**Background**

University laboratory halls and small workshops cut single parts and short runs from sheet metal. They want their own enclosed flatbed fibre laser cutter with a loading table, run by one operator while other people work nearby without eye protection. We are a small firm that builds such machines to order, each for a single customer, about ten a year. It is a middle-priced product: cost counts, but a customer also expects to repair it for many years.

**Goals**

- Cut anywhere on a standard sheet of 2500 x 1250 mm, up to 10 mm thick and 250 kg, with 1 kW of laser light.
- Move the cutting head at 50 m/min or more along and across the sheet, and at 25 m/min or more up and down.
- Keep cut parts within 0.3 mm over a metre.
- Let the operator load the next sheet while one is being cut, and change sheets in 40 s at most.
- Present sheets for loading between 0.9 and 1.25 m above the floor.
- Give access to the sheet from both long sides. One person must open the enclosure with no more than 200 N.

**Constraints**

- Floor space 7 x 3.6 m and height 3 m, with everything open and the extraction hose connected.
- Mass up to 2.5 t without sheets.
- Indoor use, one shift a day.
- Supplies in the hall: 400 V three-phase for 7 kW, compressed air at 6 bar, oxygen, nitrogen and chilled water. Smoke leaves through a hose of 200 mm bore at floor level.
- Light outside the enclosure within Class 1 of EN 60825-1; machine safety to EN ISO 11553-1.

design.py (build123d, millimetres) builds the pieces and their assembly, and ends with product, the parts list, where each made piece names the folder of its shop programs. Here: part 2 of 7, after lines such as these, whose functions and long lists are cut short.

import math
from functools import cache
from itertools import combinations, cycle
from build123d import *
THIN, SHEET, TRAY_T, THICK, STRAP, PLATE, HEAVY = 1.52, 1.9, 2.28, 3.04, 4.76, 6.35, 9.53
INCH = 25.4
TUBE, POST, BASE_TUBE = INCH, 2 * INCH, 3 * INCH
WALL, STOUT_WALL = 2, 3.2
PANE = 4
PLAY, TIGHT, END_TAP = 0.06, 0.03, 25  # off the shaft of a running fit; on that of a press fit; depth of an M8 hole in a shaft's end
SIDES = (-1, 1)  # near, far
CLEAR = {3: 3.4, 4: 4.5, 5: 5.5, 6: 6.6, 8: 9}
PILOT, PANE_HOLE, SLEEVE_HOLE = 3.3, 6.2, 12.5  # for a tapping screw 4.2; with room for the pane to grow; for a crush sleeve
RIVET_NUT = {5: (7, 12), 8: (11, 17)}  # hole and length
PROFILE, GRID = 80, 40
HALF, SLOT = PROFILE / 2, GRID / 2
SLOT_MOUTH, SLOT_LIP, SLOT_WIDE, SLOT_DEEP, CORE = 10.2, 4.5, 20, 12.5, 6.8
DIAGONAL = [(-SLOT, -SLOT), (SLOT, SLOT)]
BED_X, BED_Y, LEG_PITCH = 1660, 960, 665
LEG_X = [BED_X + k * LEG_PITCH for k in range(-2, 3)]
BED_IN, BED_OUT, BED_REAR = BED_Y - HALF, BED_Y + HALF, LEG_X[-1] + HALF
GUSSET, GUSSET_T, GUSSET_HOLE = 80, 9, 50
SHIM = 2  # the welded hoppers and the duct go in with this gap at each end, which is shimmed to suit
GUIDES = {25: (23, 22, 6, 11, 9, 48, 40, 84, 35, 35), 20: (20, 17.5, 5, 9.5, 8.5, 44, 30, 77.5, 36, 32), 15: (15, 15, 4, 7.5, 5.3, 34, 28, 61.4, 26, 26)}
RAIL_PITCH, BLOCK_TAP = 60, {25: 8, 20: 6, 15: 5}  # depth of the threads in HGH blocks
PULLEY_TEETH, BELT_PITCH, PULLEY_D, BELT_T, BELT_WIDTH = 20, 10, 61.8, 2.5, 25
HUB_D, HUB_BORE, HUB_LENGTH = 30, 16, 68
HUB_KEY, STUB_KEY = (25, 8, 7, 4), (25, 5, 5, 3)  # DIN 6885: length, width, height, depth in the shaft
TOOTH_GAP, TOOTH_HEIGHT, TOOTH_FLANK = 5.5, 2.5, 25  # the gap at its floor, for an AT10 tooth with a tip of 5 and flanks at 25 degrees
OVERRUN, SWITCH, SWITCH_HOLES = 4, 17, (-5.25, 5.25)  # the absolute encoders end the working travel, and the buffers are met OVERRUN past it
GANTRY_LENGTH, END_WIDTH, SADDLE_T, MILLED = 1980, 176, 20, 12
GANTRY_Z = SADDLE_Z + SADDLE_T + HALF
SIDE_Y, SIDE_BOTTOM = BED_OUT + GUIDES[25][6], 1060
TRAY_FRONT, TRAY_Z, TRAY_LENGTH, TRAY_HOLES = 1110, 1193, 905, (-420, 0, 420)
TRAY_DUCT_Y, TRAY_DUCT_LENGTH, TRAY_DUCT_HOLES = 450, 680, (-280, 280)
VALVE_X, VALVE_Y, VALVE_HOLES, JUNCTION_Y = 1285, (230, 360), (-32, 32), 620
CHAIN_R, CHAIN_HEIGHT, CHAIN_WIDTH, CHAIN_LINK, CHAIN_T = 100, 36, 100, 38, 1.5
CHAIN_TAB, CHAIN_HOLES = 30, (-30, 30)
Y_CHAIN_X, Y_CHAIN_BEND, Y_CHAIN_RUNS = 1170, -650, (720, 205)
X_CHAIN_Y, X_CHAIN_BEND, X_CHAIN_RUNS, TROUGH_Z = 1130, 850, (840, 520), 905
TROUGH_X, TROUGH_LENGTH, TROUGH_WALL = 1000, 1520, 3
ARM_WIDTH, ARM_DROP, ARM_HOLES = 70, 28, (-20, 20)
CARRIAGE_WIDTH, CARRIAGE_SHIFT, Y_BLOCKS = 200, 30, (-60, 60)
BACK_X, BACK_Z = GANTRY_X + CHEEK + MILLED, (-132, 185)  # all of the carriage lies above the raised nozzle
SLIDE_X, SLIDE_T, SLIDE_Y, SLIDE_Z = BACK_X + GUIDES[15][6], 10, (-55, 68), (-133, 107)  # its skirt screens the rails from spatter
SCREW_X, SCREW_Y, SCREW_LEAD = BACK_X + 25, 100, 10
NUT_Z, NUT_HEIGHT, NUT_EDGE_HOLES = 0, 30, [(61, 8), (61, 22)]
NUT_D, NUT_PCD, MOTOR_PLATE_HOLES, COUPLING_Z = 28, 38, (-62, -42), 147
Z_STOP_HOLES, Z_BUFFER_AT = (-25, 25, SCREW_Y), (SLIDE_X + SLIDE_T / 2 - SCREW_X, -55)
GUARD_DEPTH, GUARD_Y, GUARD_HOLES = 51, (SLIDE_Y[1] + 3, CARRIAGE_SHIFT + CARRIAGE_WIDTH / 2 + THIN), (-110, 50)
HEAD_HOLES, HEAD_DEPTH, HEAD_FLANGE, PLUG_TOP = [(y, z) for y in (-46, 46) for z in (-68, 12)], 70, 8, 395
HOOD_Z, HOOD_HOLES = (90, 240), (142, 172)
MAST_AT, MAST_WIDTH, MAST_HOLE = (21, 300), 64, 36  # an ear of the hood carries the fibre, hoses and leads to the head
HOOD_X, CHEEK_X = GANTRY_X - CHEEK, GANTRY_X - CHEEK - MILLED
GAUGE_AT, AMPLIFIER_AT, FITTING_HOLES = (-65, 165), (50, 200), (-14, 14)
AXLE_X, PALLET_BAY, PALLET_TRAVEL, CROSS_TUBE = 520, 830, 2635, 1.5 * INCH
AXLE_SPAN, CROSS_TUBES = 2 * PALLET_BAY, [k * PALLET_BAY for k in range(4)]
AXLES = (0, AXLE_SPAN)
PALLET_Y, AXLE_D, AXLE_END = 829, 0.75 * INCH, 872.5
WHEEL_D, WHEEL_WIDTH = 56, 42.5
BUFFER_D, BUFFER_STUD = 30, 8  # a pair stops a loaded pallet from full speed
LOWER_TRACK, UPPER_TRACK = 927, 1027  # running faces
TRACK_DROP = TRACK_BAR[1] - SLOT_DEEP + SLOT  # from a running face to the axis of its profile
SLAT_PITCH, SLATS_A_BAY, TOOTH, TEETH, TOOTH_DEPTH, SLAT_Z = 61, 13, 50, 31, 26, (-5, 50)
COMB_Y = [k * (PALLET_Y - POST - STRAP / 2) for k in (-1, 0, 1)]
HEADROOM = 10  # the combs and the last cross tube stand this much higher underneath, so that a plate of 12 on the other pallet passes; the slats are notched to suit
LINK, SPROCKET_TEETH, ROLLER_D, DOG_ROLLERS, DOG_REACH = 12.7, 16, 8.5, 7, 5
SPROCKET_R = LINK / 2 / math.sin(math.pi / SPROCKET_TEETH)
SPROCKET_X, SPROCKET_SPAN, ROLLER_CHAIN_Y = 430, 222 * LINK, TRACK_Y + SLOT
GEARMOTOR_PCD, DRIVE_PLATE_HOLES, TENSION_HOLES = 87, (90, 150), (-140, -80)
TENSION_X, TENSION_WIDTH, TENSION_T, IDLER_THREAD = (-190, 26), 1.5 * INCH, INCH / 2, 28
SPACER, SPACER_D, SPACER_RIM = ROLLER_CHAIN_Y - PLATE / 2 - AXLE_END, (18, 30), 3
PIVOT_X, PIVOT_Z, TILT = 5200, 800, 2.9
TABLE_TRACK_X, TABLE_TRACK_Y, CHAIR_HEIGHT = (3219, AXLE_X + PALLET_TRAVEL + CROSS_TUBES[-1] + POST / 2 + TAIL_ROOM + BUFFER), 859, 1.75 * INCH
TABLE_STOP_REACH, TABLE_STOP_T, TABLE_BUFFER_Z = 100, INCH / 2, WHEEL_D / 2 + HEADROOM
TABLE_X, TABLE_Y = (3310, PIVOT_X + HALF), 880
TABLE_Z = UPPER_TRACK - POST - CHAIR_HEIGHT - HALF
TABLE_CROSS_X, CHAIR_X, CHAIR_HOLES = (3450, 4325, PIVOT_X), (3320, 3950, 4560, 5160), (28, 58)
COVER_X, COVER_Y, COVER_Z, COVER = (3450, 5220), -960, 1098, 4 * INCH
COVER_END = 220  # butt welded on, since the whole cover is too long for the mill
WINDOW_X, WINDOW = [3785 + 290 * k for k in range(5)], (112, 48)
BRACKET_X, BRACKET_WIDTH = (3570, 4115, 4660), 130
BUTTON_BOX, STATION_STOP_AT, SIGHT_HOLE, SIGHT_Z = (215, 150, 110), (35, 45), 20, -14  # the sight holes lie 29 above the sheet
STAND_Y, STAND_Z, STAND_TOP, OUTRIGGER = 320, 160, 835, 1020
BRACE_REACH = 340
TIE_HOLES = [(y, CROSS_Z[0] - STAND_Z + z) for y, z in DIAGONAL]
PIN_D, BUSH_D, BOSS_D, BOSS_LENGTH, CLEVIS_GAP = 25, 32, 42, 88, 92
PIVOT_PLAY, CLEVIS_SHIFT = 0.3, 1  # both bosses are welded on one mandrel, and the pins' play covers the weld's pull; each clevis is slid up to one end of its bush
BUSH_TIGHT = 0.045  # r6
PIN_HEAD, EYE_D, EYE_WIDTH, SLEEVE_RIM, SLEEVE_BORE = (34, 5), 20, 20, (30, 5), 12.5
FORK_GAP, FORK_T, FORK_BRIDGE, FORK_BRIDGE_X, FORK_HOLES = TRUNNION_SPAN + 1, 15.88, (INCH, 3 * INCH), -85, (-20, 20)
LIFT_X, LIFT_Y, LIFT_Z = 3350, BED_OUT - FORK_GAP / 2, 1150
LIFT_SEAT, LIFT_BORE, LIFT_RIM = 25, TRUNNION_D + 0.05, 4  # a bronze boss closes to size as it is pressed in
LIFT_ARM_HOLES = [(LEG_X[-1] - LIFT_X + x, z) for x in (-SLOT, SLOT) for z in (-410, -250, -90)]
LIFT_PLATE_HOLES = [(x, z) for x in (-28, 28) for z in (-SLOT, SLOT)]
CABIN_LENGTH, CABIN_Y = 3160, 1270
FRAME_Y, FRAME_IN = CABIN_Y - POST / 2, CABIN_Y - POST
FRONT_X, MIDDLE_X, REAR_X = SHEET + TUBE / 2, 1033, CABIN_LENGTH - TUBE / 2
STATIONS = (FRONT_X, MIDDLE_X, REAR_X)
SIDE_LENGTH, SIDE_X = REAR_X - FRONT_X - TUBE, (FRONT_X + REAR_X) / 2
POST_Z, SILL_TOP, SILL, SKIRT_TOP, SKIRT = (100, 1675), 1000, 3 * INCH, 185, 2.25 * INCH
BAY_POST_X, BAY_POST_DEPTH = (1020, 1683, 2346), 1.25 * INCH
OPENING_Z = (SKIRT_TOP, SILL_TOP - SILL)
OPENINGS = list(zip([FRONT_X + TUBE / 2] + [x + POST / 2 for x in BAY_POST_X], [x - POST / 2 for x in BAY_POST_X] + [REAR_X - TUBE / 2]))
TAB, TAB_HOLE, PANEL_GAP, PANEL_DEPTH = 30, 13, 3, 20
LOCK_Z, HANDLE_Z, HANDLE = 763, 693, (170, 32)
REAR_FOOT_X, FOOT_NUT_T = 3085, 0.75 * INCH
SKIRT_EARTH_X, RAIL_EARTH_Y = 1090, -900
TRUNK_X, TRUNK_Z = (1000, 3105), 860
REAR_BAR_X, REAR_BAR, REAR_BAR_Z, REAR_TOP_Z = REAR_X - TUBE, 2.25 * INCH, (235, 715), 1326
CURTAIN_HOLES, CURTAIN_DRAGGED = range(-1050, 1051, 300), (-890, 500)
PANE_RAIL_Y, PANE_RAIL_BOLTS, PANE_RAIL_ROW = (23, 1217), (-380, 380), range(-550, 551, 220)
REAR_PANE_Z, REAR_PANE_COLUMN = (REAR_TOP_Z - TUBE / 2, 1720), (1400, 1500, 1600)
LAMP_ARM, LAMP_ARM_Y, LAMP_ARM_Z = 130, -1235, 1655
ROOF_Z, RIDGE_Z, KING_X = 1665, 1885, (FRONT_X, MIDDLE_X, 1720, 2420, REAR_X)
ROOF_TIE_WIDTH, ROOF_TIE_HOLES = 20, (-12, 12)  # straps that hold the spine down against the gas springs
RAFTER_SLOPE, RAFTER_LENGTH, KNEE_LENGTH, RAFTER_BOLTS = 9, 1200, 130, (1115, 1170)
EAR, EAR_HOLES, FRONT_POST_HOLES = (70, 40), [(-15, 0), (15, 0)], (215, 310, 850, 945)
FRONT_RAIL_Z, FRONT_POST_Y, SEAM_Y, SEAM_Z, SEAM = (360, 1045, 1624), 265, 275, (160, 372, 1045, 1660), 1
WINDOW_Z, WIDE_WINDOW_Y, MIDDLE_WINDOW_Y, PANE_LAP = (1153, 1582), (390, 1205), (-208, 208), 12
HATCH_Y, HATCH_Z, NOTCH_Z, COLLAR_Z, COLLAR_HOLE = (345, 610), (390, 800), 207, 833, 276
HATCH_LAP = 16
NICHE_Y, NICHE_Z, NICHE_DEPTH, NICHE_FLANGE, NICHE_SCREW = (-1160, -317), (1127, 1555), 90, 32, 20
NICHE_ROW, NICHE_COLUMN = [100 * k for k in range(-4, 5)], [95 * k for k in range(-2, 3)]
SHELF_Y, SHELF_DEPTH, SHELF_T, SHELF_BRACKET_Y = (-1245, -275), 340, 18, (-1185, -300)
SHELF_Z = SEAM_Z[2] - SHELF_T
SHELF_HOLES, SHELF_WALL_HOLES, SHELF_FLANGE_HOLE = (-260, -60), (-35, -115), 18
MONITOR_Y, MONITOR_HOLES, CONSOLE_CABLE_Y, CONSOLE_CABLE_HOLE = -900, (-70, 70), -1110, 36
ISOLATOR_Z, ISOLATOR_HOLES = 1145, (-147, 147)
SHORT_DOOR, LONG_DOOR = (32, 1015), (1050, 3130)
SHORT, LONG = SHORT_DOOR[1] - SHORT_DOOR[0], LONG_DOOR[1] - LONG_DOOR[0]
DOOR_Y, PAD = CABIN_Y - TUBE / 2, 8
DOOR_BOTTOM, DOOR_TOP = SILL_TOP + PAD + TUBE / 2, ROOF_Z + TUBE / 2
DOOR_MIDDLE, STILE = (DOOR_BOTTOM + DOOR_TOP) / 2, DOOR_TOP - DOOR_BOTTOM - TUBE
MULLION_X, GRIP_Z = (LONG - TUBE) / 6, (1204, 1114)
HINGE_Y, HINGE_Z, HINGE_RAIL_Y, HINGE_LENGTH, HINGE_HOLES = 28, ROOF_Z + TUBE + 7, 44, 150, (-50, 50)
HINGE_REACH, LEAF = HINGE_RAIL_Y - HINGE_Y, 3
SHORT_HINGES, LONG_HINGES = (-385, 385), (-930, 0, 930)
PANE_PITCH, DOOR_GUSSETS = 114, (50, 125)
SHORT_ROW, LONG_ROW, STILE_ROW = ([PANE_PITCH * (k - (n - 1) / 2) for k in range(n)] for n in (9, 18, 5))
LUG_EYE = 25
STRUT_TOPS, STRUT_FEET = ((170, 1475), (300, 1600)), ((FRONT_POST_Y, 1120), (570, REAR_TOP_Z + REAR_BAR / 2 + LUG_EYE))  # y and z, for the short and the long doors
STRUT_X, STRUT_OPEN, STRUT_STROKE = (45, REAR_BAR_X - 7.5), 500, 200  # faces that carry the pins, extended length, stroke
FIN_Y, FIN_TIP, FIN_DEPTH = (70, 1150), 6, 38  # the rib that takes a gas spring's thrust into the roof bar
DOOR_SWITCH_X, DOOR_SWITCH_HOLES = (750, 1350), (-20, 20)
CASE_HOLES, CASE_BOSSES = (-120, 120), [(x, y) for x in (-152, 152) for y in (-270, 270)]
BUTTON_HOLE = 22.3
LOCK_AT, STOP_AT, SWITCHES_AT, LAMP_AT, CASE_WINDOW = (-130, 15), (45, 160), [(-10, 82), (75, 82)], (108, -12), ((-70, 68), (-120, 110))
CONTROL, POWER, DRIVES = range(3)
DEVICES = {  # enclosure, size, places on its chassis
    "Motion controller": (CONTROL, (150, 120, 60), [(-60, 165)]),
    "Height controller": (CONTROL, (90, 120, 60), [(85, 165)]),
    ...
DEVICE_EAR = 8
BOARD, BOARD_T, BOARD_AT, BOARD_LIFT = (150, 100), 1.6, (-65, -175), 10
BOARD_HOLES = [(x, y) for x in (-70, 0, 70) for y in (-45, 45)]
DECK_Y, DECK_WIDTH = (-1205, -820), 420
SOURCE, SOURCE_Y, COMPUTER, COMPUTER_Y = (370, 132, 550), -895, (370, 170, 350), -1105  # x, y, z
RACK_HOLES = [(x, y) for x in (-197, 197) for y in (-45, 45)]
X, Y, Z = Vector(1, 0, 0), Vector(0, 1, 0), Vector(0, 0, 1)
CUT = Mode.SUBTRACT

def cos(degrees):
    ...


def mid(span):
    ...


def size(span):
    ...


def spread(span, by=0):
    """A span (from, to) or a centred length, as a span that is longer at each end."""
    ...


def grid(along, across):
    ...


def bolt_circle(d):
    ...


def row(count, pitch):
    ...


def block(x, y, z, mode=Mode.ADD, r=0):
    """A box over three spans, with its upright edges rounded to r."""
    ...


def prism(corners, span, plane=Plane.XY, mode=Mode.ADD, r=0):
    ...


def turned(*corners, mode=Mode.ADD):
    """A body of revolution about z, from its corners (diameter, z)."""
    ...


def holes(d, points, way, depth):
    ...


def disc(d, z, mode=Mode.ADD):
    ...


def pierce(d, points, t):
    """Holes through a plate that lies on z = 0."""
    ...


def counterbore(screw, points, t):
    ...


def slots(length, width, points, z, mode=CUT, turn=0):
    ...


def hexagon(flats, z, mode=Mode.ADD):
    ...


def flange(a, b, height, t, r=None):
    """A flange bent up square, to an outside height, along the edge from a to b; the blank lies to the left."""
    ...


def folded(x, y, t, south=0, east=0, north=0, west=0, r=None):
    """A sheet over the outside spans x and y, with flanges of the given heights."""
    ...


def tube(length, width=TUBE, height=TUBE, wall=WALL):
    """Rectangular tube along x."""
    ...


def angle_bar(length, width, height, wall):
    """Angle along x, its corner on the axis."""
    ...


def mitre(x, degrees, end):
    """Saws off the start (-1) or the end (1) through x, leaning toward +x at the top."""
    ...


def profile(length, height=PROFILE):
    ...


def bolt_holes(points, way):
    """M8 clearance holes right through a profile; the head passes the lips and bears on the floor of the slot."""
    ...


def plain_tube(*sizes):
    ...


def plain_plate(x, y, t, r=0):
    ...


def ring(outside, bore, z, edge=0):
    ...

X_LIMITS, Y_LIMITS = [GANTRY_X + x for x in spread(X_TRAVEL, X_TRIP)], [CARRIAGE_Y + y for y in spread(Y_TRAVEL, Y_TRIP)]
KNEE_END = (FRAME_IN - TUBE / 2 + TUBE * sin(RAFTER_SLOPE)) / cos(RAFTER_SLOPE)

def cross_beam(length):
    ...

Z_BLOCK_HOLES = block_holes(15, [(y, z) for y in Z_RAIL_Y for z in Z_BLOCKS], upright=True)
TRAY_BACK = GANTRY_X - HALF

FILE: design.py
def make_z_stop():  # also the floor under rails and screw
    back = -MILLED - 2
    with BuildPart() as p:
        prism([(back, SLIDE_Y[0]), (24, SLIDE_Y[0]), (24, GUARD_Y[0]), (GUARD_DEPTH, GUARD_Y[0]), (GUARD_DEPTH, GUARD_Y[1]), (back, GUARD_Y[1])], (0, STRAP), r=3)
        pierce(CLEAR[5], [(-MILLED / 2, y) for y in Z_STOP_HOLES], STRAP)
    return p.part


def make_screw_guard():  # closes the ball screw in against spatter
    with BuildPart() as p:
        folded((-MILLED - 2, GUARD_DEPTH), (BACK_Z[0] + 0.5, HOOD_Z[0] - 1), THIN, east=size(GUARD_Y))
        pierce(CLEAR[4], [(-MILLED / 2, z) for z in GUARD_HOLES], THIN)
    return p.part


def make_z_slide():
    with BuildPart() as p:
        block(SLIDE_Y, SLIDE_Z, (0, SLIDE_T), r=2)
        counterbore(4, Z_BLOCK_HOLES, SLIDE_T)
        pierce(5, HEAD_HOLES, SLIDE_T)
        pierce(CLEAR[5], [(y, NUT_Z + z) for y, z in NUT_EDGE_HOLES], SLIDE_T)
    return p.part


def make_nut_bracket():
    face = SLIDE_X - SCREW_X
    with BuildPart() as p:
        block(42, (-46, 24), (0, NUT_HEIGHT), r=2)
        block((face, 40), (-70, -23), (0, NUT_HEIGHT), CUT, r=8.5)
        pierce(NUT_D, [(0, 0)], NUT_HEIGHT)  # SFU1610 ball nut
        holes(5, [(x, y, NUT_HEIGHT) for x, y in bolt_circle(NUT_PCD)], -Z, 14)
        holes(5, [(face, y - SCREW_Y, z) for y, z in NUT_EDGE_HOLES], -X, 14)
    return p.part


def make_hood():
    depth = BACK_X - HOOD_X
    with BuildPart() as p:
        folded(CARRIAGE_WIDTH + 2 * THIN, HOOD_Z, THIN, east=depth, west=depth)
        slots(3 * MAST_WIDTH, MAST_WIDTH, [(MAST_AT[0], MAST_AT[1] - MAST_WIDTH)], (0, THIN), Mode.ADD, turn=90)
        pierce(MAST_HOLE, [MAST_AT], THIN)
        holes(CLEAR[4], [(-CARRIAGE_WIDTH, z, depth - MILLED / 2) for z in HOOD_HOLES], X, 2 * CARRIAGE_WIDTH)
        pierce(CLEAR[4], [(y + step, z) for y, z in (GAUGE_AT, AMPLIFIER_AT) for step in FITTING_HOLES], THIN)
    return p.part


def chain_tray(switch, floor_holes):
    level = GANTRY_Z - SLOT - TRAY_Z + TRAY_T
    with BuildPart() as p:
        folded((TRAY_FRONT - TRAY_BACK, 0), TRAY_LENGTH, TRAY_T, east=82, west=16)
        holes(CLEAR[8], [(0, y, level) for y in TRAY_HOLES], -X, TRAY_T)
        holes(CLEAR[4], [(0, switch + y, level) for y in SWITCH_HOLES], -X, TRAY_T)
        for d, points in floor_holes:
            pierce(d, [(x - TRAY_BACK, y - TRAY_LENGTH / 2) for x, y in points], TRAY_T)
    return p.part


TRAY_SCREWS = [(Y_CHAIN_X + x, TRAY_DUCT_Y + y) for x in CHAIN_HOLES for y in TRAY_DUCT_HOLES] + [(VALVE_X, y + step) for y in VALVE_Y for step in VALVE_HOLES] + [(VALVE_X, JUNCTION_Y + step) for step in FITTING_HOLES]


def make_near_tray():  # the tray is in two lengths for the brake
    return chain_tray(Y_LIMITS[0] + TRAY_LENGTH / 2, [])


def make_far_tray():
    return chain_tray(Y_LIMITS[1] - TRAY_LENGTH / 2, [(CLEAR[5], [(Y_CHAIN_X + x, Y_CHAIN_BEND + Y_CHAIN_RUNS[0] + CHAIN_TAB / 2) for x in CHAIN_HOLES]), (CLEAR[4], TRAY_SCREWS)])


def make_tray_duct():
    with BuildPart() as p:
        tube(TRAY_DUCT_LENGTH, 4 * INCH, 1.5 * INCH)
        holes(CLEAR[4], [(x, y, -0.75 * INCH) for x in TRAY_DUCT_HOLES for y in CHAIN_HOLES], Z, WALL)
    return p.part


def chain_arm(reach):
    with BuildPart() as p:
        folded((0, reach + CHAIN_WIDTH / 2), ARM_WIDTH, THICK, west=ARM_DROP + 12)
        pierce(CLEAR[5], [(reach + x, 0) for x in CHAIN_HOLES], THICK)
        holes(CLEAR[5], [(0, y, ARM_DROP) for y in ARM_HOLES], X, THICK)
    return p.part


def make_x_chain_arm():
    return chain_arm(X_CHAIN_Y - SIDE_Y - MILLED)


def make_y_chain_arm():
    return chain_arm(CHEEK_X - Y_CHAIN_X)


def make_chain_trough():
    with BuildPart() as p:
        block(TROUGH_LENGTH, 4.5 * INCH, (0, INCH))
        block(TROUGH_LENGTH, 4.5 * INCH - 2 * TROUGH_WALL, (TROUGH_WALL, INCH), CUT)
        pierce(CLEAR[5], [(X_CHAIN_BEND + X_CHAIN_RUNS[0] + CHAIN_TAB / 2 - TROUGH_X, y) for y in CHAIN_HOLES], TROUGH_WALL)
    return p.part


def make_trough_bracket():
    with BuildPart() as p:
        folded((0, 180), ARM_WIDTH, THICK, west=ARM_DROP + 32)
        holes(CLEAR[8], [(0, y, ARM_DROP) for y in (-SLOT, SLOT)], X, THICK)
    return p.part


# ---------------------------------------------------------------- pallets and their drives


def make_pallet_side():
    with BuildPart() as p:
        tube((-POST / 2, CROSS_TUBES[-1] + POST / 2), POST, POST, STOUT_WALL)
        holes(19.5, [(x, -POST / 2, 0) for x in AXLES], Y, POST)
    return p.part


def make_pallet_cross_tube():
    return plain_tube(2 * (PALLET_Y - POST), POST, CROSS_TUBE, STOUT_WALL)


def make_comb():
    with BuildPart() as p:
        with BuildSketch():
            with Locations((0, HEADROOM - CROSS_TUBE / 2)):
                Rectangle(PALLET_BAY - POST, 42 - HEADROOM, align=(Align.CENTER, Align.MIN))
            with Locations(*[(x, SLAT_Z[0] + HEADROOM) for x in row(SLATS_A_BAY, SLAT_PITCH)]):
                Rectangle(THICK + 0.5, POST, align=(Align.CENTER, Align.MIN), mode=CUT)
        extrude(amount=STRAP)
    return p.part


def make_slat():
    half, root = PALLET_Y - POST - 0.5, SLAT_Z[1] - TOOTH_DEPTH
    teeth = [corner for x in row(TEETH, TOOTH)[::-1] for corner in ((x + TOOTH / 2, root), (x + 1.5, SLAT_Z[1]), (x - 1.5, SLAT_Z[1]))]
    with BuildPart() as p:
        prism([(-half, root), (-half, SLAT_Z[0]), (half, SLAT_Z[0]), (half, root), *teeth[1:]], (0, THICK))
        for y in COMB_Y:
            block((y - STRAP, y + STRAP), (SLAT_Z[0], SLAT_Z[0] + HEADROOM), (0, THICK), CUT)
    return p.part


def make_axle():
    with BuildPart() as p:
        disc(AXLE_D, 2 * AXLE_END)
        for end in SIDES:
            holes(8, [(0, 0, end * AXLE_END)], Z * -end, END_TAP)
    return p.part


def make_end_washer():
    return ring(32, CLEAR[8], (0, THICK))


def make_dog_spacer():
    with BuildPart() as p:
        disc(SPACER_D[0], (0, SPACER))
        disc(SPACER_D[1], (0, SPACER_RIM))
        pierce(CLEAR[8], [(0, 0)], SPACER)
    return p.part


def make_tow_dog():  # long enough that the pull can't rock it out of the chain
    chain = SPROCKET_R - TRACK_DROP - WHEEL_D / 2
    with BuildPart() as p:
        block((DOG_ROLLERS - 1) * LINK, (chain - DOG_REACH, 12), (0, PLATE))
        slots(30, ROLLER_D + 0.3, [(x, chain - 15 + (ROLLER_D + 0.3) / 2) for x in row(DOG_ROLLERS, LINK)], (0, PLATE), turn=90)
        pierce(CLEAR[8], [(0, 0)], PLATE)
    return p.part


def make_drive_plate():
    with BuildPart() as p:
        prism([(-55, -55), (55, -55), (175, -SLOT), (175, SLOT), (55, 55), (-55, 55)], (0, PLATE), r=5)
        pierce(50, [(0, 0)], PLATE)
        pierce(CLEAR[6], bolt_circle(GEARMOTOR_PCD), PLATE)
        pierce(CLEAR[8], [(x, 0) for x in DRIVE_PLATE_HOLES], PLATE)
    return p.part


def make_tension_plate():  # a jack screw in its end bears on the bed's rear leg and takes the chain's pull
    with BuildPart() as p:
        block(TENSION_X, TENSION_WIDTH, (0, TENSION_T))
        pierce(13, [(0, 0)], TENSION_T)
        slots(25, CLEAR[8], [(x, 0) for x in TENSION_HOLES], (0, TENSION_T))
        holes(6, [(TENSION_X[0], 0, TENSION_T / 2)], X, 25)
    return p.part


def make_chain_guard():  # over the idler, which lies outside the cabin
    with BuildPart() as p:
        folded((-34, 44), 88, THIN, *[TENSION_T + 34] * 3)
        pierce(13, [(0, 0)], THIN)
    return p.part


# ---------------------------------------------------------------- loading table

STAND_X = (BED_REAR + PLATE, PIVOT_X + BASE_TUBE / 2)
STAND_DECK = STAND_Z + BASE_TUBE / 2
OUTRIGGER_FEET = (HALF - OUTRIGGER / 2, OUTRIGGER / 2 - HALF)
PIN_LENGTH = CLEVIS_GAP + 2 * PLATE + 0.3
SLEEVE = LIFT_Y + EYE_WIDTH / 2 + 1 - TABLE_Y - HALF - INCH / 2


def make_stand_rail():
    with BuildPart() as p:
        tube(size(STAND_X), BASE_TUBE, BASE_TUBE, STOUT_WALL)
        holes(18, [(PIVOT_X - mid(STAND_X), 0, -BASE_TUBE / 2)], Z, STOUT_WALL)
    return p.part


def make_stand_leg():
    with BuildPart() as p:
        tube((STAND_DECK - PIVOT_Z, STAND_TOP - PIVOT_Z), BASE_TUBE, BASE_TUBE, STOUT_WALL)
        disc(BOSS_D, BASE_TUBE, CUT)
    return p.part


def make_stand_brace():
    length = BRACE_REACH / cos(45)
    with BuildPart() as p:
        tube(length + 2 * BASE_TUBE, 2.5 * INCH, 2.5 * INCH, STOUT_WALL)
        for end in SIDES:
            mitre(end * length / 2, end * 45, end)
    return p.part


def make_stand_tie():
    return plain_tube(2 * STAND_Y - BASE_TUBE, POST, POST, STOUT_WALL)


def make_outrigger():
    with BuildPart() as p:
        tube(OUTRIGGER, POST, BASE_TUBE, STOUT_WALL)
        holes(18, [(x, 0, -BASE_TUBE / 2) for x in OUTRIGGER_FEET], Z, STOUT_WALL)
    return p.part


def make_stand_flange():
    with BuildPart() as p:
        block(92, (-46, 138), (0, PLATE), r=5)
        pierce(CLEAR[8], TIE_HOLES, PLATE)
    return p.part


def make_foot_nut():
    with BuildPart() as p:
        block(POST, 1.25 * INCH, (0, FOOT_NUT_T))
        pierce(16, [(0, 0)], FOOT_NUT_T)
    return p.part


def make_pivot_boss():
    return ring(BOSS_D - 0.1, BUSH_D, BOSS_LENGTH, 0.5)


def make_pivot_pin():
    with BuildPart() as p:
        disc(PIN_HEAD[0], (-PIN_HEAD[1], 0))
        disc(PIN_D - PIVOT_PLAY, (0, PIN_LENGTH))
        chamfer(p.edges().sort_by(Axis.Z)[-1], 1)
        holes(8, [(0, 0, PIN_LENGTH)], -Z, END_TAP)
    return p.part


def make_clevis():
    with BuildPart() as p:
        folded(76, CLEVIS_GAP + 2 * PLATE, PLATE, south=85, north=85, r=HEAVY)
        pierce(CLEAR[8], [(-SLOT, 0), (SLOT, 0)], PLATE)
        holes(PIN_D, [(0, -CLEVIS_GAP, TABLE_Z - HALF - PIVOT_Z)], Y, 2 * CLEVIS_GAP)
    return p.part


def make_table_beam():
    with BuildPart() as p:
        profile(size(TABLE_X))
        bolt_holes([(cross - mid(TABLE_X) + x, y, HALF) for cross in TABLE_CROSS_X for x, y in DIAGONAL], -Z)
    return p.part


def make_table_cross_beam():
    return cross_beam(2 * (TABLE_Y - HALF))


def make_table_track():
    return plain_tube(size(TABLE_TRACK_X), 1.5 * INCH, POST, STOUT_WALL)


def make_table_stop():
    low, high = TABLE_BUFFER_Z - 18, TABLE_BUFFER_Z + 16
    with BuildPart() as p:
        prism([(-19, -46), (19, -46), (TABLE_STOP_REACH + 15, low), (TABLE_STOP_REACH + 15, high), (-19, high)], (0, TABLE_STOP_T), r=4)
        pierce(BUFFER_STUD, [(TABLE_STOP_REACH, TABLE_BUFFER_Z)], TABLE_STOP_T)
    return p.part


def make_track_chair():
    with BuildPart() as p:
        angle_bar(76, 3 * INCH, CHAIR_HEIGHT, STRAP)
        pierce(CLEAR[8], [(SLOT, y) for y in CHAIR_HOLES], STRAP)
    return p.part


def make_sensor_cover():
    stations = [x - mid(COVER_X) for x in WINDOW_X]
    with BuildPart() as p:
        tube((COVER_END - size(COVER_X) / 2, size(COVER_X) / 2), COVER, COVER)
        with BuildSketch(Plane.XY.offset(COVER / 2)):
            with Locations(*[(x, 0) for x in stations]):
                RectangleRounded(*WINDOW, 5)
        extrude(amount=-WALL, mode=CUT)
        holes(CLEAR[6], [(x, COVER / 2, 0) for x in stations], -Y, WALL)
        holes(SIGHT_HOLE, [(x, SIGHT_Z, -COVER / 2) for x in stations], Z, WALL)  # each sensor looks down through one, across the sheet's edge
    return p.part


def make_cover_end():
    return plain_tube(COVER_END, COVER, COVER)


def make_cover_bracket():
    with BuildPart() as p:
        folded(BRACKET_WIDTH, (-HALF, COVER_Z - TABLE_Z), THICK, east=36, west=36)
        pierce(CLEAR[8], [(0, -SLOT), (0, SLOT)], THICK)
    return p.part


def make_lift_arm():
    heel = LEG_X[-1] - HALF - LIFT_X
    with BuildPart() as p:
        prism([(heel, -430), (heel + PROFILE, -430), (heel + 95, -360), (-150, -360), (45, -165), (45, 48), (-115, 48), (-115, -170), (-220, -170), (heel + PROFILE, -70), (heel, -70)], (0, FORK_T), r=15)
        pierce(CLEAR[8] + 1, LIFT_ARM_HOLES, FORK_T)
        pierce(LIFT_SEAT, [(0, 0)], FORK_T)
        pierce(26, [(SPROCKET_X + SPROCKET_SPAN + x - LIFT_X, LOWER_TRACK - TRACK_DROP - LIFT_Z) for x in TENSION_HOLES], FORK_T)  # the key reaches the chain tensioner through these
    return p.part


def make_lift_bridge():  # with arm and cheek it forms the fork that carries both trunnion pins
    with BuildPart() as p:
        block(*FORK_BRIDGE, (0, FORK_GAP))
        holes(12, [(0, y, FORK_GAP) for y in FORK_HOLES], -Z, 28)
    return p.part


def make_lift_cheek():  # it finds its place on the pin before its screws are tightened
    with BuildPart() as p:
        block((FORK_BRIDGE_X - 20, 34), FORK_BRIDGE[1], (0, FORK_T), r=8)
        pierce(LIFT_SEAT, [(0, 0)], FORK_T)
        pierce(13.5, [(FORK_BRIDGE_X, y) for y in FORK_HOLES], FORK_T)
    return p.part


def make_lift_boss():
    with BuildPart() as p:
        disc(BOSS_D, (-LIFT_RIM, 0))
        disc(LIFT_SEAT + BUSH_TIGHT, (0, FORK_T))
        disc(LIFT_BORE, (-LIFT_RIM, FORK_T), CUT)
        chamfer(p.edges().group_by(Axis.Z)[-1], 0.5)
    return p.part


def make_lift_plate():
    with BuildPart() as p:
        block(84, 3 * INCH, (0, INCH / 2))
        pierce(CLEAR[8], LIFT_PLATE_HOLES, INCH / 2)
        pierce(12, [(0, 0)], INCH / 2)
    return p.part


def make_lift_sleeve():
    with BuildPart() as p:
        disc(SLEEVE_RIM[0], (0, SLEEVE_RIM[1]))
        disc(EYE_D - PLAY, (0, SLEEVE + SLEEVE_RIM[1]))
        chamfer(p.edges().sort_by(Axis.Z)[-1], 0.5)
        pierce(SLEEVE_BORE, [(0, 0)], SLEEVE + SLEEVE_RIM[1])
    return p.part


# ---------------------------------------------------------------- cabin

HINGE_X = [mid(door) + x for door, spots in ((SHORT_DOOR, SHORT_HINGES), (LONG_DOOR, LONG_HINGES)) for x in spots]
ROOF_LENGTH = REAR_X - FRONT_X + TUBE
KING_Z = (ROOF_Z + TUBE, RIDGE_Z - POST / 2)
STUD_Z = [(low + POST / 2, high - POST / 2) for low, high in zip(FRONT_RAIL_Z, FRONT_RAIL_Z[1:])]
PANEL_Z = (OPENING_Z[0], OPENING_Z[1] - PANEL_GAP)
PANE_RAIL_BOLT_Y = [s * mid(PANE_RAIL_Y) + y for s in SIDES for y in PANE_RAIL_BOLTS]
REAR_PANE_HOLES = [(s * mid(PANE_RAIL_Y) + y, REAR_TOP_Z) for s in SIDES for y in PANE_RAIL_ROW]
POST_PANE_HOLES = [(s * FRAME_Y, z) for s in SIDES for z in REAR_PANE_COLUMN]
EAR_X = [x + way * (TUBE + EAR[0]) / 2 for x, way in zip(STATIONS, (1, -1, -1))]


def sleeved_holes(points, way):
    """M8 holes across a tube; the first wall lets a crush sleeve in."""
    holes(CLEAR[8], points, way, TUBE)
    holes(SLEEVE_HOLE, points, way, WALL)


def post(foot):
    """An upright whose x is the height above the floor and whose z points into the cabin."""
    tube((foot, POST_Z[1] + POST), TUBE, POST, STOUT_WALL)
    mitre(POST_Z[1], 45, 1)


def make_front_post():
    with BuildPart() as p:
        post(POST_Z[0])
        holes(RIVET_NUT[5][0], [(z, -TUBE / 2, TUBE / 2) for z in FRONT_RAIL_Z], Y, TUBE)
        holes(RIVET_NUT[5][0], [(ISOLATOR_Z + z, 0, -POST / 2) for z in ISOLATOR_HOLES], Z, STOUT_WALL)
        holes(CLEAR[8], [(z, 0, -POST / 2) for z in FRONT_POST_HOLES], Z, STOUT_WALL)
    return p.part


def make_middle_post():
    with BuildPart() as p:
        post(SILL_TOP)
    return p.part

def make_rear_post():
    with BuildPart() as p:
        post(POST_Z[0])
        holes(RIVET_NUT[8][0], [(z, -TUBE / 2, 0) for z in REAR_BAR_Z] + [(REAR_TOP_Z, -TUBE / 2, TUBE / 2 + 2)], Y, TUBE)
        holes(RIVET_NUT[5][0], [(z, -TUBE / 2, 0) for z in REAR_PANE_COLUMN], Y, TUBE)
    return p.part


def make_sill():
    with BuildPart() as p:
        tube(SIDE_LENGTH, POST, SILL)
        holes(PILOT, [(x + step - SIDE_X, POST / 2, 0) for x in DOOR_SWITCH_X for step in DOOR_SWITCH_HOLES], -Y, WALL)
    return p.part


def make_skirt_rail():
    with BuildPart() as p:
        tube(SIDE_LENGTH, POST, SKIRT)
        holes(18, [(REAR_FOOT_X - SIDE_X, 0, -SKIRT / 2)], Z, WALL)
        holes(RIVET_NUT[5][0], [(SKIRT_EARTH_X - SIDE_X, 0, -SKIRT / 2)], Z, WALL)
    return p.part


def make_bay_post():
    return plain_tube(size(OPENING_Z), POST, BAY_POST_DEPTH)


def make_cable_trunk():
    return plain_tube(size(TRUNK_X) / 2, 1.5 * INCH, 3.5 * INCH)


def make_panel_tab():
    with BuildPart() as p:
        prism([(0, 0), (TAB, 0), (TAB, TAB / 2), (TAB / 2, TAB), (0, TAB)], (0, STRAP))
        pierce(5, [(TAB_HOLE, TAB_HOLE)], STRAP)
    return p.part


def make_rafter_knee():
    with BuildPart() as p:
        block((-KNEE_LENGTH, TUBE), TUBE, TUBE)
        mitre(0, -RAFTER_SLOPE, 1)
        holes(8, [(x - KNEE_END, 0, TUBE / 2) for x in RAFTER_BOLTS], -Z, TUBE)
    return p.part


def make_rafter():
    with BuildPart() as p:
        tube((-TUBE, RAFTER_LENGTH))
        mitre(0, -RAFTER_SLOPE, -1)
        sleeved_holes([(x, 0, TUBE / 2) for x in RAFTER_BOLTS], -Z)
    return p.part


def make_rafter_ear():  # bolted to the ridge, it sets its rafter for welding
    with BuildPart() as p:
        block(*EAR, (0, THICK), r=6)
        pierce(CLEAR[8], EAR_HOLES, THICK)
    return p.part


def make_ridge():
    with BuildPart() as p:
        tube(ROOF_LENGTH, TUBE, POST)
        sleeved_holes([(ear + x - SIDE_X, -TUBE / 2, z) for ear in EAR_X for x, z in EAR_HOLES], Y)
    return p.part


def make_king_post():
    return plain_tube(size(KING_Z))


def make_spine():
    with BuildPart() as p:
        tube(ROOF_LENGTH, POST, TUBE)
        holes(RIVET_NUT[5][0], [(x + step - SIDE_X, s * (HINGE_Y - HINGE_REACH), TUBE / 2) for x in HINGE_X for step in HINGE_HOLES for s in SIDES], -Z, WALL)
    return p.part


def roof_tie(level):
    with BuildPart() as p:
        block(ROOF_TIE_WIDTH, (-24, ROOF_Z - level), (0, THICK))
        pierce(CLEAR[5], [(0, z) for z in ROOF_TIE_HOLES], THICK)
    return p.part


def make_front_tie():
    return roof_tie(FRONT_RAIL_Z[-1])


def make_rear_tie():
    return roof_tie(REAR_TOP_Z)


def make_rear_bar():
    with BuildPart() as p:
        tube(2 * CABIN_Y - TUBE, TUBE, REAR_BAR)
        sleeved_holes([(s * FRAME_Y, TUBE / 2, 0) for s in SIDES], -Y)
    return p.part


def make_curtain_bar():
    with BuildPart() as p:
        tube(2 * FRAME_Y - 4, TUBE, REAR_BAR)
        sleeved_holes([(s * (FRAME_Y - TUBE / 2 - 2), TUBE / 2, 0) for s in SIDES] + [(y, TUBE / 2, 0) for y in PANE_RAIL_BOLT_Y], -Y)
        holes(RIVET_NUT[5][0], [(0, -TUBE / 2, z) for z in ROOF_TIE_HOLES], Y, WALL)
        holes(PILOT, [(x, 0, -REAR_BAR / 2) for x in CURTAIN_HOLES], Z, WALL)
    return p.part


def make_pane_rail():  # packs the curtain bar out to the back of the rear posts
    with BuildPart() as p:
        tube(size(PANE_RAIL_Y))
        holes(PILOT, [(x, 0, TUBE / 2) for x in PANE_RAIL_ROW], -Z, WALL)
        holes(RIVET_NUT[8][0], [(x, 0, -TUBE / 2) for x in PANE_RAIL_BOLTS], Z, WALL)
    return p.part


def make_rear_pane():  # closes the cabin from the curtain bar to above the roof
    with BuildPart() as p:
        block(2 * CABIN_Y - 4, REAR_PANE_Z, (0, PANE), r=3)
        for s in SIDES:
            block((s * FRAME_IN, s * (CABIN_Y + TUBE)), (LAMP_ARM_Z - POST / 2 - 3, RIDGE_Z), (0, PANE), CUT, r=3)
        pierce(PANE_HOLE, REAR_PANE_HOLES, PANE)
        slots(10, CLEAR[5], POST_PANE_HOLES, (0, PANE))  # the pane grows with warmth
    return p.part


def make_curtain_keeper():
    with BuildPart() as p:
        block(2 * CURTAIN_HOLES[-1] + 100, 0.75 * INCH, (0, 3))
        pierce(CLEAR[4], [(x, 0) for x in CURTAIN_HOLES], 3)
    return p.part


def make_lamp_arm():
    with BuildPart() as p:
        tube((0, LAMP_ARM), TUBE, POST, STOUT_WALL)
        holes(8, [(LAMP_ARM / 3, 0, POST / 2)], -Z, STOUT_WALL)
    return p.part


def front_rail(rivet_nuts):
    with BuildPart() as p:
        tube(2 * FRAME_IN, TUBE, POST)
        holes(RIVET_NUT[5][0], [(x, -TUBE / 2, z) for x, z in rivet_nuts], Y, WALL)
    return p.part


def make_low_front_rail():
    return front_rail([(RAIL_EARTH_Y, 0)])


def make_front_rail():
    return plain_tube(2 * FRAME_IN, TUBE, POST)


def make_top_front_rail():
    return front_rail([(0, z) for z in ROOF_TIE_HOLES])


def make_lower_stud():
    return plain_tube(size(STUD_Z[0]))


def make_shelf_stud():  # behind each shelf bracket
    with BuildPart() as p:
        tube(size(STUD_Z[0]))
        holes(PILOT, [(SHELF_Z + z - mid(STUD_Z[0]), 0, TUBE / 2) for z in SHELF_WALL_HOLES], -Z, WALL)
    return p.part


def make_upper_stud():
    return plain_tube(size(STUD_Z[1]))


def make_wall_lug():
    with BuildPart() as p:
        block((-70, 10), 36, (0, THICK), r=3)
        pierce(CLEAR[5], [(0, 0)], THICK)
    return p.part


def wall_panel(y, z, *openings):
    """A panel of the console wall in the wall's own y and z, short of its seams."""
    block(spread(y, -SEAM), spread(z, -SEAM), (0, SHEET))
    for across, up in openings:
        block(across, up, (0, SHEET), CUT, r=6)


NICHE_HOLES = [(mid(NICHE_Y) + y, z) for y in NICHE_ROW for z in spread(NICHE_Z, NICHE_SCREW)] + [(y, mid(NICHE_Z) + z) for y in spread(NICHE_Y, NICHE_SCREW) for z in NICHE_COLUMN]
SHELF_WALL = [(y - SHELF_FLANGE_HOLE, SHELF_Z + z) for y in SHELF_BRACKET_Y for z in SHELF_WALL_HOLES]
HATCHES = [(s * mid(HATCH_Y), mid(HATCH_Z)) for s in SIDES]
HATCH_HOLES = [(y, z) for y in spread(size(HATCH_Y), HATCH_LAP / 2) for z in row(4, 130)]
HATCH_SEATS = [[(across + y, up + z) for y, z in HATCH_HOLES] for across, up in HATCHES]  # near, far


def make_window_panel():
    with BuildPart() as p:
        wall_panel((SEAM_Y, CABIN_Y), SEAM_Z[2:], (WIDE_WINDOW_Y, WINDOW_Z))
    return p.part


def make_middle_panel():
    with BuildPart() as p:
        wall_panel(2 * SEAM_Y, SEAM_Z[2:], (MIDDLE_WINDOW_Y, WINDOW_Z))
    return p.part


def make_console_panel():
    with BuildPart() as p:
        wall_panel((-CABIN_Y, -SEAM_Y), SEAM_Z[2:], (NICHE_Y, NICHE_Z))
        pierce(CLEAR[4], NICHE_HOLES, SHEET)
    return p.part


def make_far_lower_panel():
    with BuildPart() as p:
        wall_panel((SEAM_Y, CABIN_Y), SEAM_Z[1:3], (HATCH_Y, HATCH_Z))
        pierce(PILOT, HATCH_SEATS[1], SHEET)
    return p.part


def make_near_lower_panel():
    with BuildPart() as p:
        wall_panel((-CABIN_Y, -SEAM_Y), SEAM_Z[1:3], ((-HATCH_Y[1], -HATCH_Y[0]), HATCH_Z))
        pierce(CLEAR[5], SHELF_WALL, SHEET)
        pierce(PILOT, HATCH_SEATS[0], SHEET)
    return p.part


def make_duct_panel():
    with BuildPart() as p:
        wall_panel(2 * SEAM_Y, (SEAM_Z[0], SEAM_Z[2]), ((-175, CABIN_Y), (0, NOTCH_Z)))
        pierce(COLLAR_HOLE + 20, [(0, COLLAR_Z)], SHEET)
    return p.part


def make_kick_strip():
    with BuildPart() as p:
        wall_panel((SEAM_Y, CABIN_Y), SEAM_Z[:2], ((0, 745), (0, NOTCH_Z)))
    return p.part


def make_duct_collar():
    with BuildPart() as p:
        block(420, (-215, 190), (0, SHEET), r=8)
        pierce(COLLAR_HOLE, [(0, 0)], SHEET)
    return p.part


def make_hatch_cover():
    with BuildPart() as p:
        block(spread(size(HATCH_Y), HATCH_LAP), spread(size(HATCH_Z), HATCH_LAP), (0, SHEET), r=3)
        pierce(CLEAR[4], HATCH_HOLES, SHEET)
    return p.part


def make_wide_pane():
    return plain_plate(spread(WIDE_WINDOW_Y, PANE_LAP), spread(WINDOW_Z, PANE_LAP), PANE, 3)


def make_middle_pane():
    return plain_plate(spread(MIDDLE_WINDOW_Y, PANE_LAP), spread(WINDOW_Z, PANE_LAP), PANE, 3)


def make_niche_pane():
    return plain_plate(spread(NICHE_Y, 2 * PANE_LAP), spread(NICHE_Z, 2 * PANE_LAP), PANE, 3)


def niche_liner(length, screws, cable_hole=False):
    with BuildPart() as p:
        folded(length, (0, NICHE_DEPTH), SHEET, south=NICHE_FLANGE, north=NICHE_FLANGE)
        holes(PILOT, [(x, 0, NICHE_SCREW) for x in screws], Y, SHEET)
        if cable_hole:
            pierce(CLEAR[4], [(MONITOR_Y - mid(NICHE_Y) + y, NICHE_DEPTH / 2) for y in MONITOR_HOLES], SHEET)
            pierce(CONSOLE_CABLE_HOLE, [(CONSOLE_CABLE_Y - mid(NICHE_Y), NICHE_DEPTH / 2)], SHEET)
    return p.part


def make_niche_floor():
    return niche_liner(size(NICHE_Y), NICHE_ROW, cable_hole=True)


def make_niche_roof():
    return niche_liner(size(NICHE_Y), NICHE_ROW)


def make_niche_side():
    return niche_liner(size(NICHE_Z), NICHE_COLUMN)


def make_shelf():
    with BuildPart() as p:
        with BuildSketch() as outline:
            Rectangle(SHELF_DEPTH, size(SHELF_Y), align=(Align.MIN, Align.CENTER))
            fillet(outline.vertices().group_by(Axis.X)[-1], 25)
        extrude(amount=SHELF_T)
        holes(3, [(-x, y - SHELF_FLANGE_HOLE - mid(SHELF_Y), SHELF_T) for x in SHELF_HOLES for y in SHELF_BRACKET_Y], -Z, 13)
    return p.part


def make_shelf_bracket():
    bend, reach, drop = 2 * SHEET, SHELF_DEPTH - 25, 140
    with BuildPart() as p:
        prism([(-bend, -bend), (-reach, -bend), (-reach, -16), (-30, -drop), (-bend, -drop)], (0, SHEET))
        flange((-bend, -bend), (-reach, -bend), 30, SHEET)
        flange((-bend, -drop), (-bend, -bend), 30, SHEET)
        holes(CLEAR[4], [(x, 0, SHELF_FLANGE_HOLE) for x in SHELF_HOLES], -Y, SHEET)
        holes(CLEAR[4], [(0, z, SHELF_FLANGE_HOLE) for z in SHELF_WALL_HOLES], -X, SHEET)
    return p.part


def make_service_panel():
    with BuildPart() as p:
        folded(size(OPENINGS[0]) - 2 * PANEL_GAP, size(PANEL_Z), THIN, *[PANEL_DEPTH] * 4)
        slots(*HANDLE, [(0, HANDLE_Z - mid(PANEL_Z))], (0, THIN))
        pierce(BUTTON_HOLE, [(0, LOCK_Z - mid(PANEL_Z))], THIN)
    return p.part


def make_lock_bar():  # reaches behind sill and skirt rail
    with BuildPart() as p:
        block(24, (OPENING_Z[0] - LOCK_Z - 15, OPENING_Z[1] - LOCK_Z + 12), (0, THICK), r=6)
        block(8.2, 8.2, (0, THICK), CUT)
    return p.part


def bay_panel(opening):  # far side
    with BuildPart() as p:
        block(size(opening) - 2 * PANEL_GAP, size(OPENING_Z) - 2 * PANEL_GAP, (0, THIN), r=3)
        pierce(CLEAR[6], grid(size(opening) - 2 * TAB_HOLE, size(OPENING_Z) - 2 * TAB_HOLE), THIN)
    return p.part


def make_front_bay_panel():
    return bay_panel(OPENINGS[0])


def make_middle_bay_panel():
    return bay_panel(OPENINGS[1])


def make_rear_bay_panel():
    return bay_panel(OPENINGS[3])


# ---------------------------------------------------------------- gull-wing doors

LONG_LOW_ROW = [x for x in LONG_ROW if abs(x) > MULLION_X]
SHORT_PANE_HOLES = [(x, z - DOOR_MIDDLE) for x in SHORT_ROW for z in (DOOR_TOP, GRIP_Z[0])] + [(s * (SHORT - TUBE) / 2, z) for s in SIDES for z in STILE_ROW[1:]]
LONG_PANE_HOLES = [(x, DOOR_TOP - DOOR_MIDDLE) for x in LONG_ROW] + [(x, DOOR_BOTTOM - DOOR_MIDDLE) for x in LONG_LOW_ROW] + [(s * (LONG - TUBE) / 2, z) for s in SIDES for z in STILE_ROW]
ROOF_BAR_Y = (HINGE_RAIL_Y + TUBE / 2, DOOR_Y - TUBE / 2)
GRIP_EDGE, GRIP_HEIGHT = GRIP_Z[0] - TUBE / 2 - DOOR_MIDDLE, GRIP_Z[0] - DOOR_BOTTOM


def door_tube(length, screws, d=PILOT):
    with BuildPart() as p:
        tube(length)
        holes(d, [(x, 0, TUBE / 2) for x in screws], -Z, WALL)
    return p.part


def make_short_eave_rail():
    return door_tube(SHORT, SHORT_ROW)


def make_short_bottom_rail():
    return plain_tube(SHORT)


def make_short_hinge_rail():
    return door_tube(SHORT, [x + step for x in SHORT_HINGES for step in HINGE_HOLES], RIVET_NUT[5][0])


def make_short_transom():
    return door_tube(SHORT - 2 * TUBE, SHORT_ROW)


def make_short_grip():
    return plain_tube(SHORT - 2 * TUBE)


def make_long_eave_rail():
    return door_tube(LONG, LONG_ROW)


def make_long_bottom_rail():
    return door_tube(LONG, LONG_LOW_ROW)


def make_long_hinge_rail():
    return door_tube(LONG, [x + step for x in LONG_HINGES for step in HINGE_HOLES], RIVET_NUT[5][0])


def make_long_grip():
    return plain_tube(2 * MULLION_X - TUBE)


def make_stile():
    return door_tube(STILE, STILE_ROW)


def make_mullion():
    return plain_tube(STILE)


def make_roof_bar():
    return plain_tube(size(ROOF_BAR_Y))


def door_gusset(width):
    with BuildPart() as p:
        with BuildSketch() as outline:
            Rectangle(width, GRIP_HEIGHT, align=(Align.MIN, Align.CENTER))
            chamfer(outline.vertices().group_by(Axis.X)[-1], TUBE / 4)  # the cut stays behind the rails
        extrude(amount=THIN)
    return p.part


def make_wide_door_gusset():
    return door_gusset(DOOR_GUSSETS[1])


def make_narrow_door_gusset():
    return door_gusset(DOOR_GUSSETS[0])


def make_strut_lug():
    with BuildPart() as p:
        with BuildSketch():
            Circle(13)
            Rectangle(26, LUG_EYE, align=(Align.CENTER, Align.MIN))
        extrude(amount=HEAVY)
        pierce(8, [(0, 0)], HEAVY)
    return p.part


def stay_fin(eye):
    (inner, outer), top = (y - eye[0] for y in FIN_Y), ROOF_Z - eye[1]
    belly = [(-35, top - FIN_DEPTH), (-13, -13), (13, -13), (35, top - FIN_DEPTH)]
    with BuildPart() as p:
        prism([(inner, top), (inner, top - FIN_TIP), *belly, (outer, top - FIN_TIP), (outer, top)], (0, HEAVY))
        pierce(8, [(0, 0)], HEAVY)
    return p.part


def make_short_stay_fin():
    return stay_fin(STRUT_TOPS[0])


def make_stay_fin():
    return stay_fin(STRUT_TOPS[1])


def make_short_side_pane():
    with BuildPart() as p:
        block(SHORT - 2, (GRIP_EDGE, STILE / 2 + TUBE - 1), (0, PANE), r=3)
        pierce(PANE_HOLE, SHORT_PANE_HOLES, PANE)
    return p.part


def make_long_side_pane():
    with BuildPart() as p:
        block(LONG - 2, STILE + 2 * TUBE - 2, (0, PANE), r=3)
        block(2 * MULLION_X - TUBE, (-STILE, GRIP_EDGE), (0, PANE), CUT, r=5)
        pierce(PANE_HOLE, LONG_PANE_HOLES, PANE)
    return p.part


def make_short_grip_pane():
    return plain_plate(SHORT - TUBE - sum(DOOR_GUSSETS) - 4, GRIP_HEIGHT + 16, PANE, 3)


def make_long_grip_pane():
    return plain_plate(2 * MULLION_X + 16, GRIP_HEIGHT + 16, PANE, 3)


def roof_pane(length, hinges):
    with BuildPart() as p:
        block(length - 2, (HINGE_RAIL_Y - CABIN_Y + 1, 8), (0, PANE), r=3)
        for x in hinges:
            block(spread((x, x), HINGE_LENGTH / 2 + 4), (-12, 30), (0, PANE), CUT, r=3)
    return p.part


def make_short_roof_pane():
    return roof_pane(SHORT, SHORT_HINGES)


def make_long_roof_pane():
    return roof_pane(LONG, LONG_HINGES)


# ---------------------------------------------------------------- electrics


def device_holes(enclosure):
    return [(x, y + s * (sizes[1] / 2 + DEVICE_EAR)) for where, sizes, spots in DEVICES.values() if where == enclosure for x, y in spots for s in SIDES]


def chassis(enclosure):
    with BuildPart() as p:
        block(334, 564, (0, STRAP), r=4)
        pierce(CLEAR[6], CASE_BOSSES, STRAP)
        pierce(4, device_holes(enclosure), STRAP)
        if enclosure == CONTROL:
            pierce(3, [(BOARD_AT[0] + x, BOARD_AT[1] + y) for x, y in BOARD_HOLES], STRAP)
    return p.part


def make_control_chassis():
    return chassis(CONTROL)


def make_power_chassis():
    return chassis(POWER)


def make_drive_chassis():
    return chassis(DRIVES)


def make_interface_board():
    with BuildPart() as p:
        block(*BOARD, (0, BOARD_T))
        pierce(3.2, BOARD_HOLES, BOARD_T)
    return p.part


def make_equipment_deck():
    with BuildPart() as p:
        block(DECK_WIDTH, size(DECK_Y), (0, STRAP), r=6)
        pierce(CLEAR[8], [(x, -BED_Y - SLOT - mid(DECK_Y)) for x in CASE_HOLES], STRAP)
        pierce(5, [(x, unit + y - mid(DECK_Y)) for unit in (SOURCE_Y, COMPUTER_Y) for x, y in RACK_HOLES], STRAP)
    return p.part


def make_strut_boss():
    return ring(0.875 * INCH, 8, (0, STRUT_X[0] - FRONT_X - TUBE / 2))


def make_control_window():
    return plain_plate(*[spread(span, PANE_LAP) for span in CASE_WINDOW], PANE, 3)


# ---------------------------------------------------------------- bought parts

CAP_HEAD = {3: (5.5, 2.5), 4: (7, 3), 5: (8.5, 4), 6: (10, 5), 8: (13, 6), 12: (18, 10)}
BUTTON_HEAD = {4: (7.6, 2.5), 5: (9.5, 3), 6: (10.5, 4), 8: (14, 5)}
HEX_HEAD = {6: (10, 4), 8: (13, 5.3)}


@cache
def cap_screw(d, length):  # ISO 4762
    head, key = CAP_HEAD[d]
    with BuildPart() as p:
        turned((0, -length), (d, -length), (d, 0), (head, 0), (head, d), (0, d))
        hexagon(key, (d / 2, d), CUT)
    return p.part


@cache
def button_screw(d, length):  # ISO 7380
    head, key = BUTTON_HEAD[d]
    with BuildPart() as p:
        turned((0, -length), (d, -length), (d, 0), (head, 0), (0.9 * head, 0.22 * d), (0.5 * head, 0.55 * d), (0, 0.55 * d))
        hexagon(key, (0.2 * d, d), CUT)
    return p.part


@cache
def hex_bolt(d, length):  # ISO 4017
    flats, height = HEX_HEAD[d]
    with BuildPart() as p:
        disc(d, (-length, 0))
        hexagon(flats, (0, height))
    return p.part


@cache
def tapping_screw(length):  # 4.2
    with BuildPart() as p:
        turned((0, -length), (0.8, -length), (4.2, 3.4 - length), (4.2, 0), (8, 0), (8, 2), (5.2, 3.5), (0, 3.5))
        hexagon(3, (1.6, 4), CUT)
    return p.part


def set_screw(d, length):  # ISO 4026
    with BuildPart() as p:
        disc(d, (-length, 0))
        hexagon(d / 2, (-d / 2, 0), CUT)
    return p.part


def hex_nut(d, flats, height):  # ISO 4032, 4035 and 10511
    with BuildPart() as p:
        hexagon(flats, (0, height))
        disc(d, (0, height), CUT)
    return p.part


def shoulder_screw(d, shoulder, thread, low_head=None):
    head, height, key = {6: (13, 5.5, 4), 8: (16, 7, 5)}[d]
    height, floor = (low_head, 0) if low_head else (height, 2.5)
    with BuildPart() as p:
        turned((0, -thread), (d, -thread), (d, 0), (d + 1.96, 0), (d + 1.96, shoulder), (head, shoulder), (head, shoulder + height), (0, shoulder + height))
        hexagon(key, (shoulder + floor, shoulder + height), CUT)
    return p.part


def rivet_nut(d):  # its flush rim and the bulge behind the wall are left off
    outside, length = RIVET_NUT[d]
    return ring(outside, d, (-length, 0))


def tube_plug(width, height, wall):
    with BuildPart() as p:
        block(width, height, (0, 4), r=1.5 * wall)
        block(width - 2 * wall, height - 2 * wall, (-16, 0), r=0.5 * wall)
        block(width - 2 * wall - 5, height - 2 * wall - 5, (-16, 0), CUT)
    return p.part


def hammer_nut():
    with BuildPart() as p:
        block(9.8, 17, (-SLOT_LIP - 4, -SLOT_LIP))
        disc(9.6, (-SLOT_LIP, -1))
        disc(8, 20, CUT)
    return p.part


def shim():
    with BuildPart() as p:
        block(30, 30, (0, SHIM), r=3)
        slots(30 + CLEAR[8], CLEAR[8], [(0, -15)], (0, SHIM), turn=90)
    return p.part


def pin(d, z):
    with BuildPart() as p:
        disc(d, z)
    return p.part


def stud_part(d, height, thread, length):
    with BuildPart() as p:
        turned((0, -length), (thread, -length), (thread, 0), (d, 0), (d, height - 2), (d - 4, height), (0, height))
    return p.part


def parallel_key(key):
    with BuildPart() as p:
        slots(key[0], key[1], [(0, 0)], (0, key[2]), Mode.ADD)
    return p.part


def levelling_foot(thread, height):
    with BuildPart() as p:
        turned((0, 0), (110, 0), (110, 9), (100, 14), (thread + 14, 17), (thread + 10, 26), (thread, 26), (thread, height), (0, height))
    return p.part


def gusset():
    with BuildPart() as p:
        prism([(0, 0), (GUSSET, 0), (GUSSET, GUSSET_T), (GUSSET_T, GUSSET), (0, GUSSET)], 38, Plane.XZ)
        block((GUSSET_T, GUSSET), 30, (GUSSET_T, GUSSET), CUT)
        pierce(CLEAR[8], [(GUSSET_HOLE, 0)], GUSSET_T)
        holes(CLEAR[8], [(0, 0, GUSSET_HOLE)], X, GUSSET_T)
    return p.part


def rail_outline(guide, play=0):
    half, height = GUIDES[guide][0] / 2 + play, GUIDES[guide][1]
    side = [(half, 0), (half, 0.35 * height), (half - 2.5, 0.5 * height), (half - 2.5, 0.6 * height), (half, 0.75 * height), (half, height + play)]
    return side + [(-y, z) for y, z in side[::-1]]


def guide_rail(guide, length, count, every=2):  # the plugged holes between the screws are left off
    _, height, screw, sink_d, sink = GUIDES[guide][:5]
    spots = [(x, 0, height) for x in row(count, RAIL_PITCH)[::every]]
    with BuildPart() as p:
        prism(rail_outline(guide), length, Plane.YZ)
        holes(CLEAR[screw], spots, -Z, height)
        holes(sink_d, spots, -Z, sink)
    return p.part


def guide_block(guide):
    screw, (width, height, length, along, across) = GUIDES[guide][2], GUIDES[guide][5:]
    with BuildPart() as p:
        block(0.68 * length, width, (5, height))
        block(length, width - 2, (5, height - 1))  # end caps and wipers
        prism(rail_outline(guide, 0.04), length, Plane.YZ, CUT)
        holes(screw, [(x, y, height) for x, y in grid(along, across)], -Z, BLOCK_TAP[guide])
    return p.part


def pulley():
    with BuildPart() as p:
        with BuildSketch():
            Circle(PULLEY_D / 2)
            with PolarLocations(PULLEY_D / 2, PULLEY_TEETH):
                Rectangle(2 * TOOTH_HEIGHT, TOOTH_GAP, mode=CUT)
        extrude(amount=14, both=True)
        for s in SIDES:
            disc(70, (s * 14, s * 16))
        disc(HUB_D, 32, CUT)
        block((-HUB_D / 2 - 3.3, 0), HUB_KEY[1], 32, CUT)
        holes(5, [(0, 0, 0)], -X, PULLEY_D / 2)
    return p.part


def belt(span):  # open belting whose ends lie in the jaws; drawn closed and without teeth
    with BuildPart() as p:
        with BuildSketch():
            with Locations((span / 2, 0)):
                SlotCenterToCenter(span, PULLEY_D + 2 * BELT_T)
                SlotCenterToCenter(span, PULLEY_D, mode=CUT)
        extrude(amount=BELT_WIDTH / 2, both=True)
    return p.part
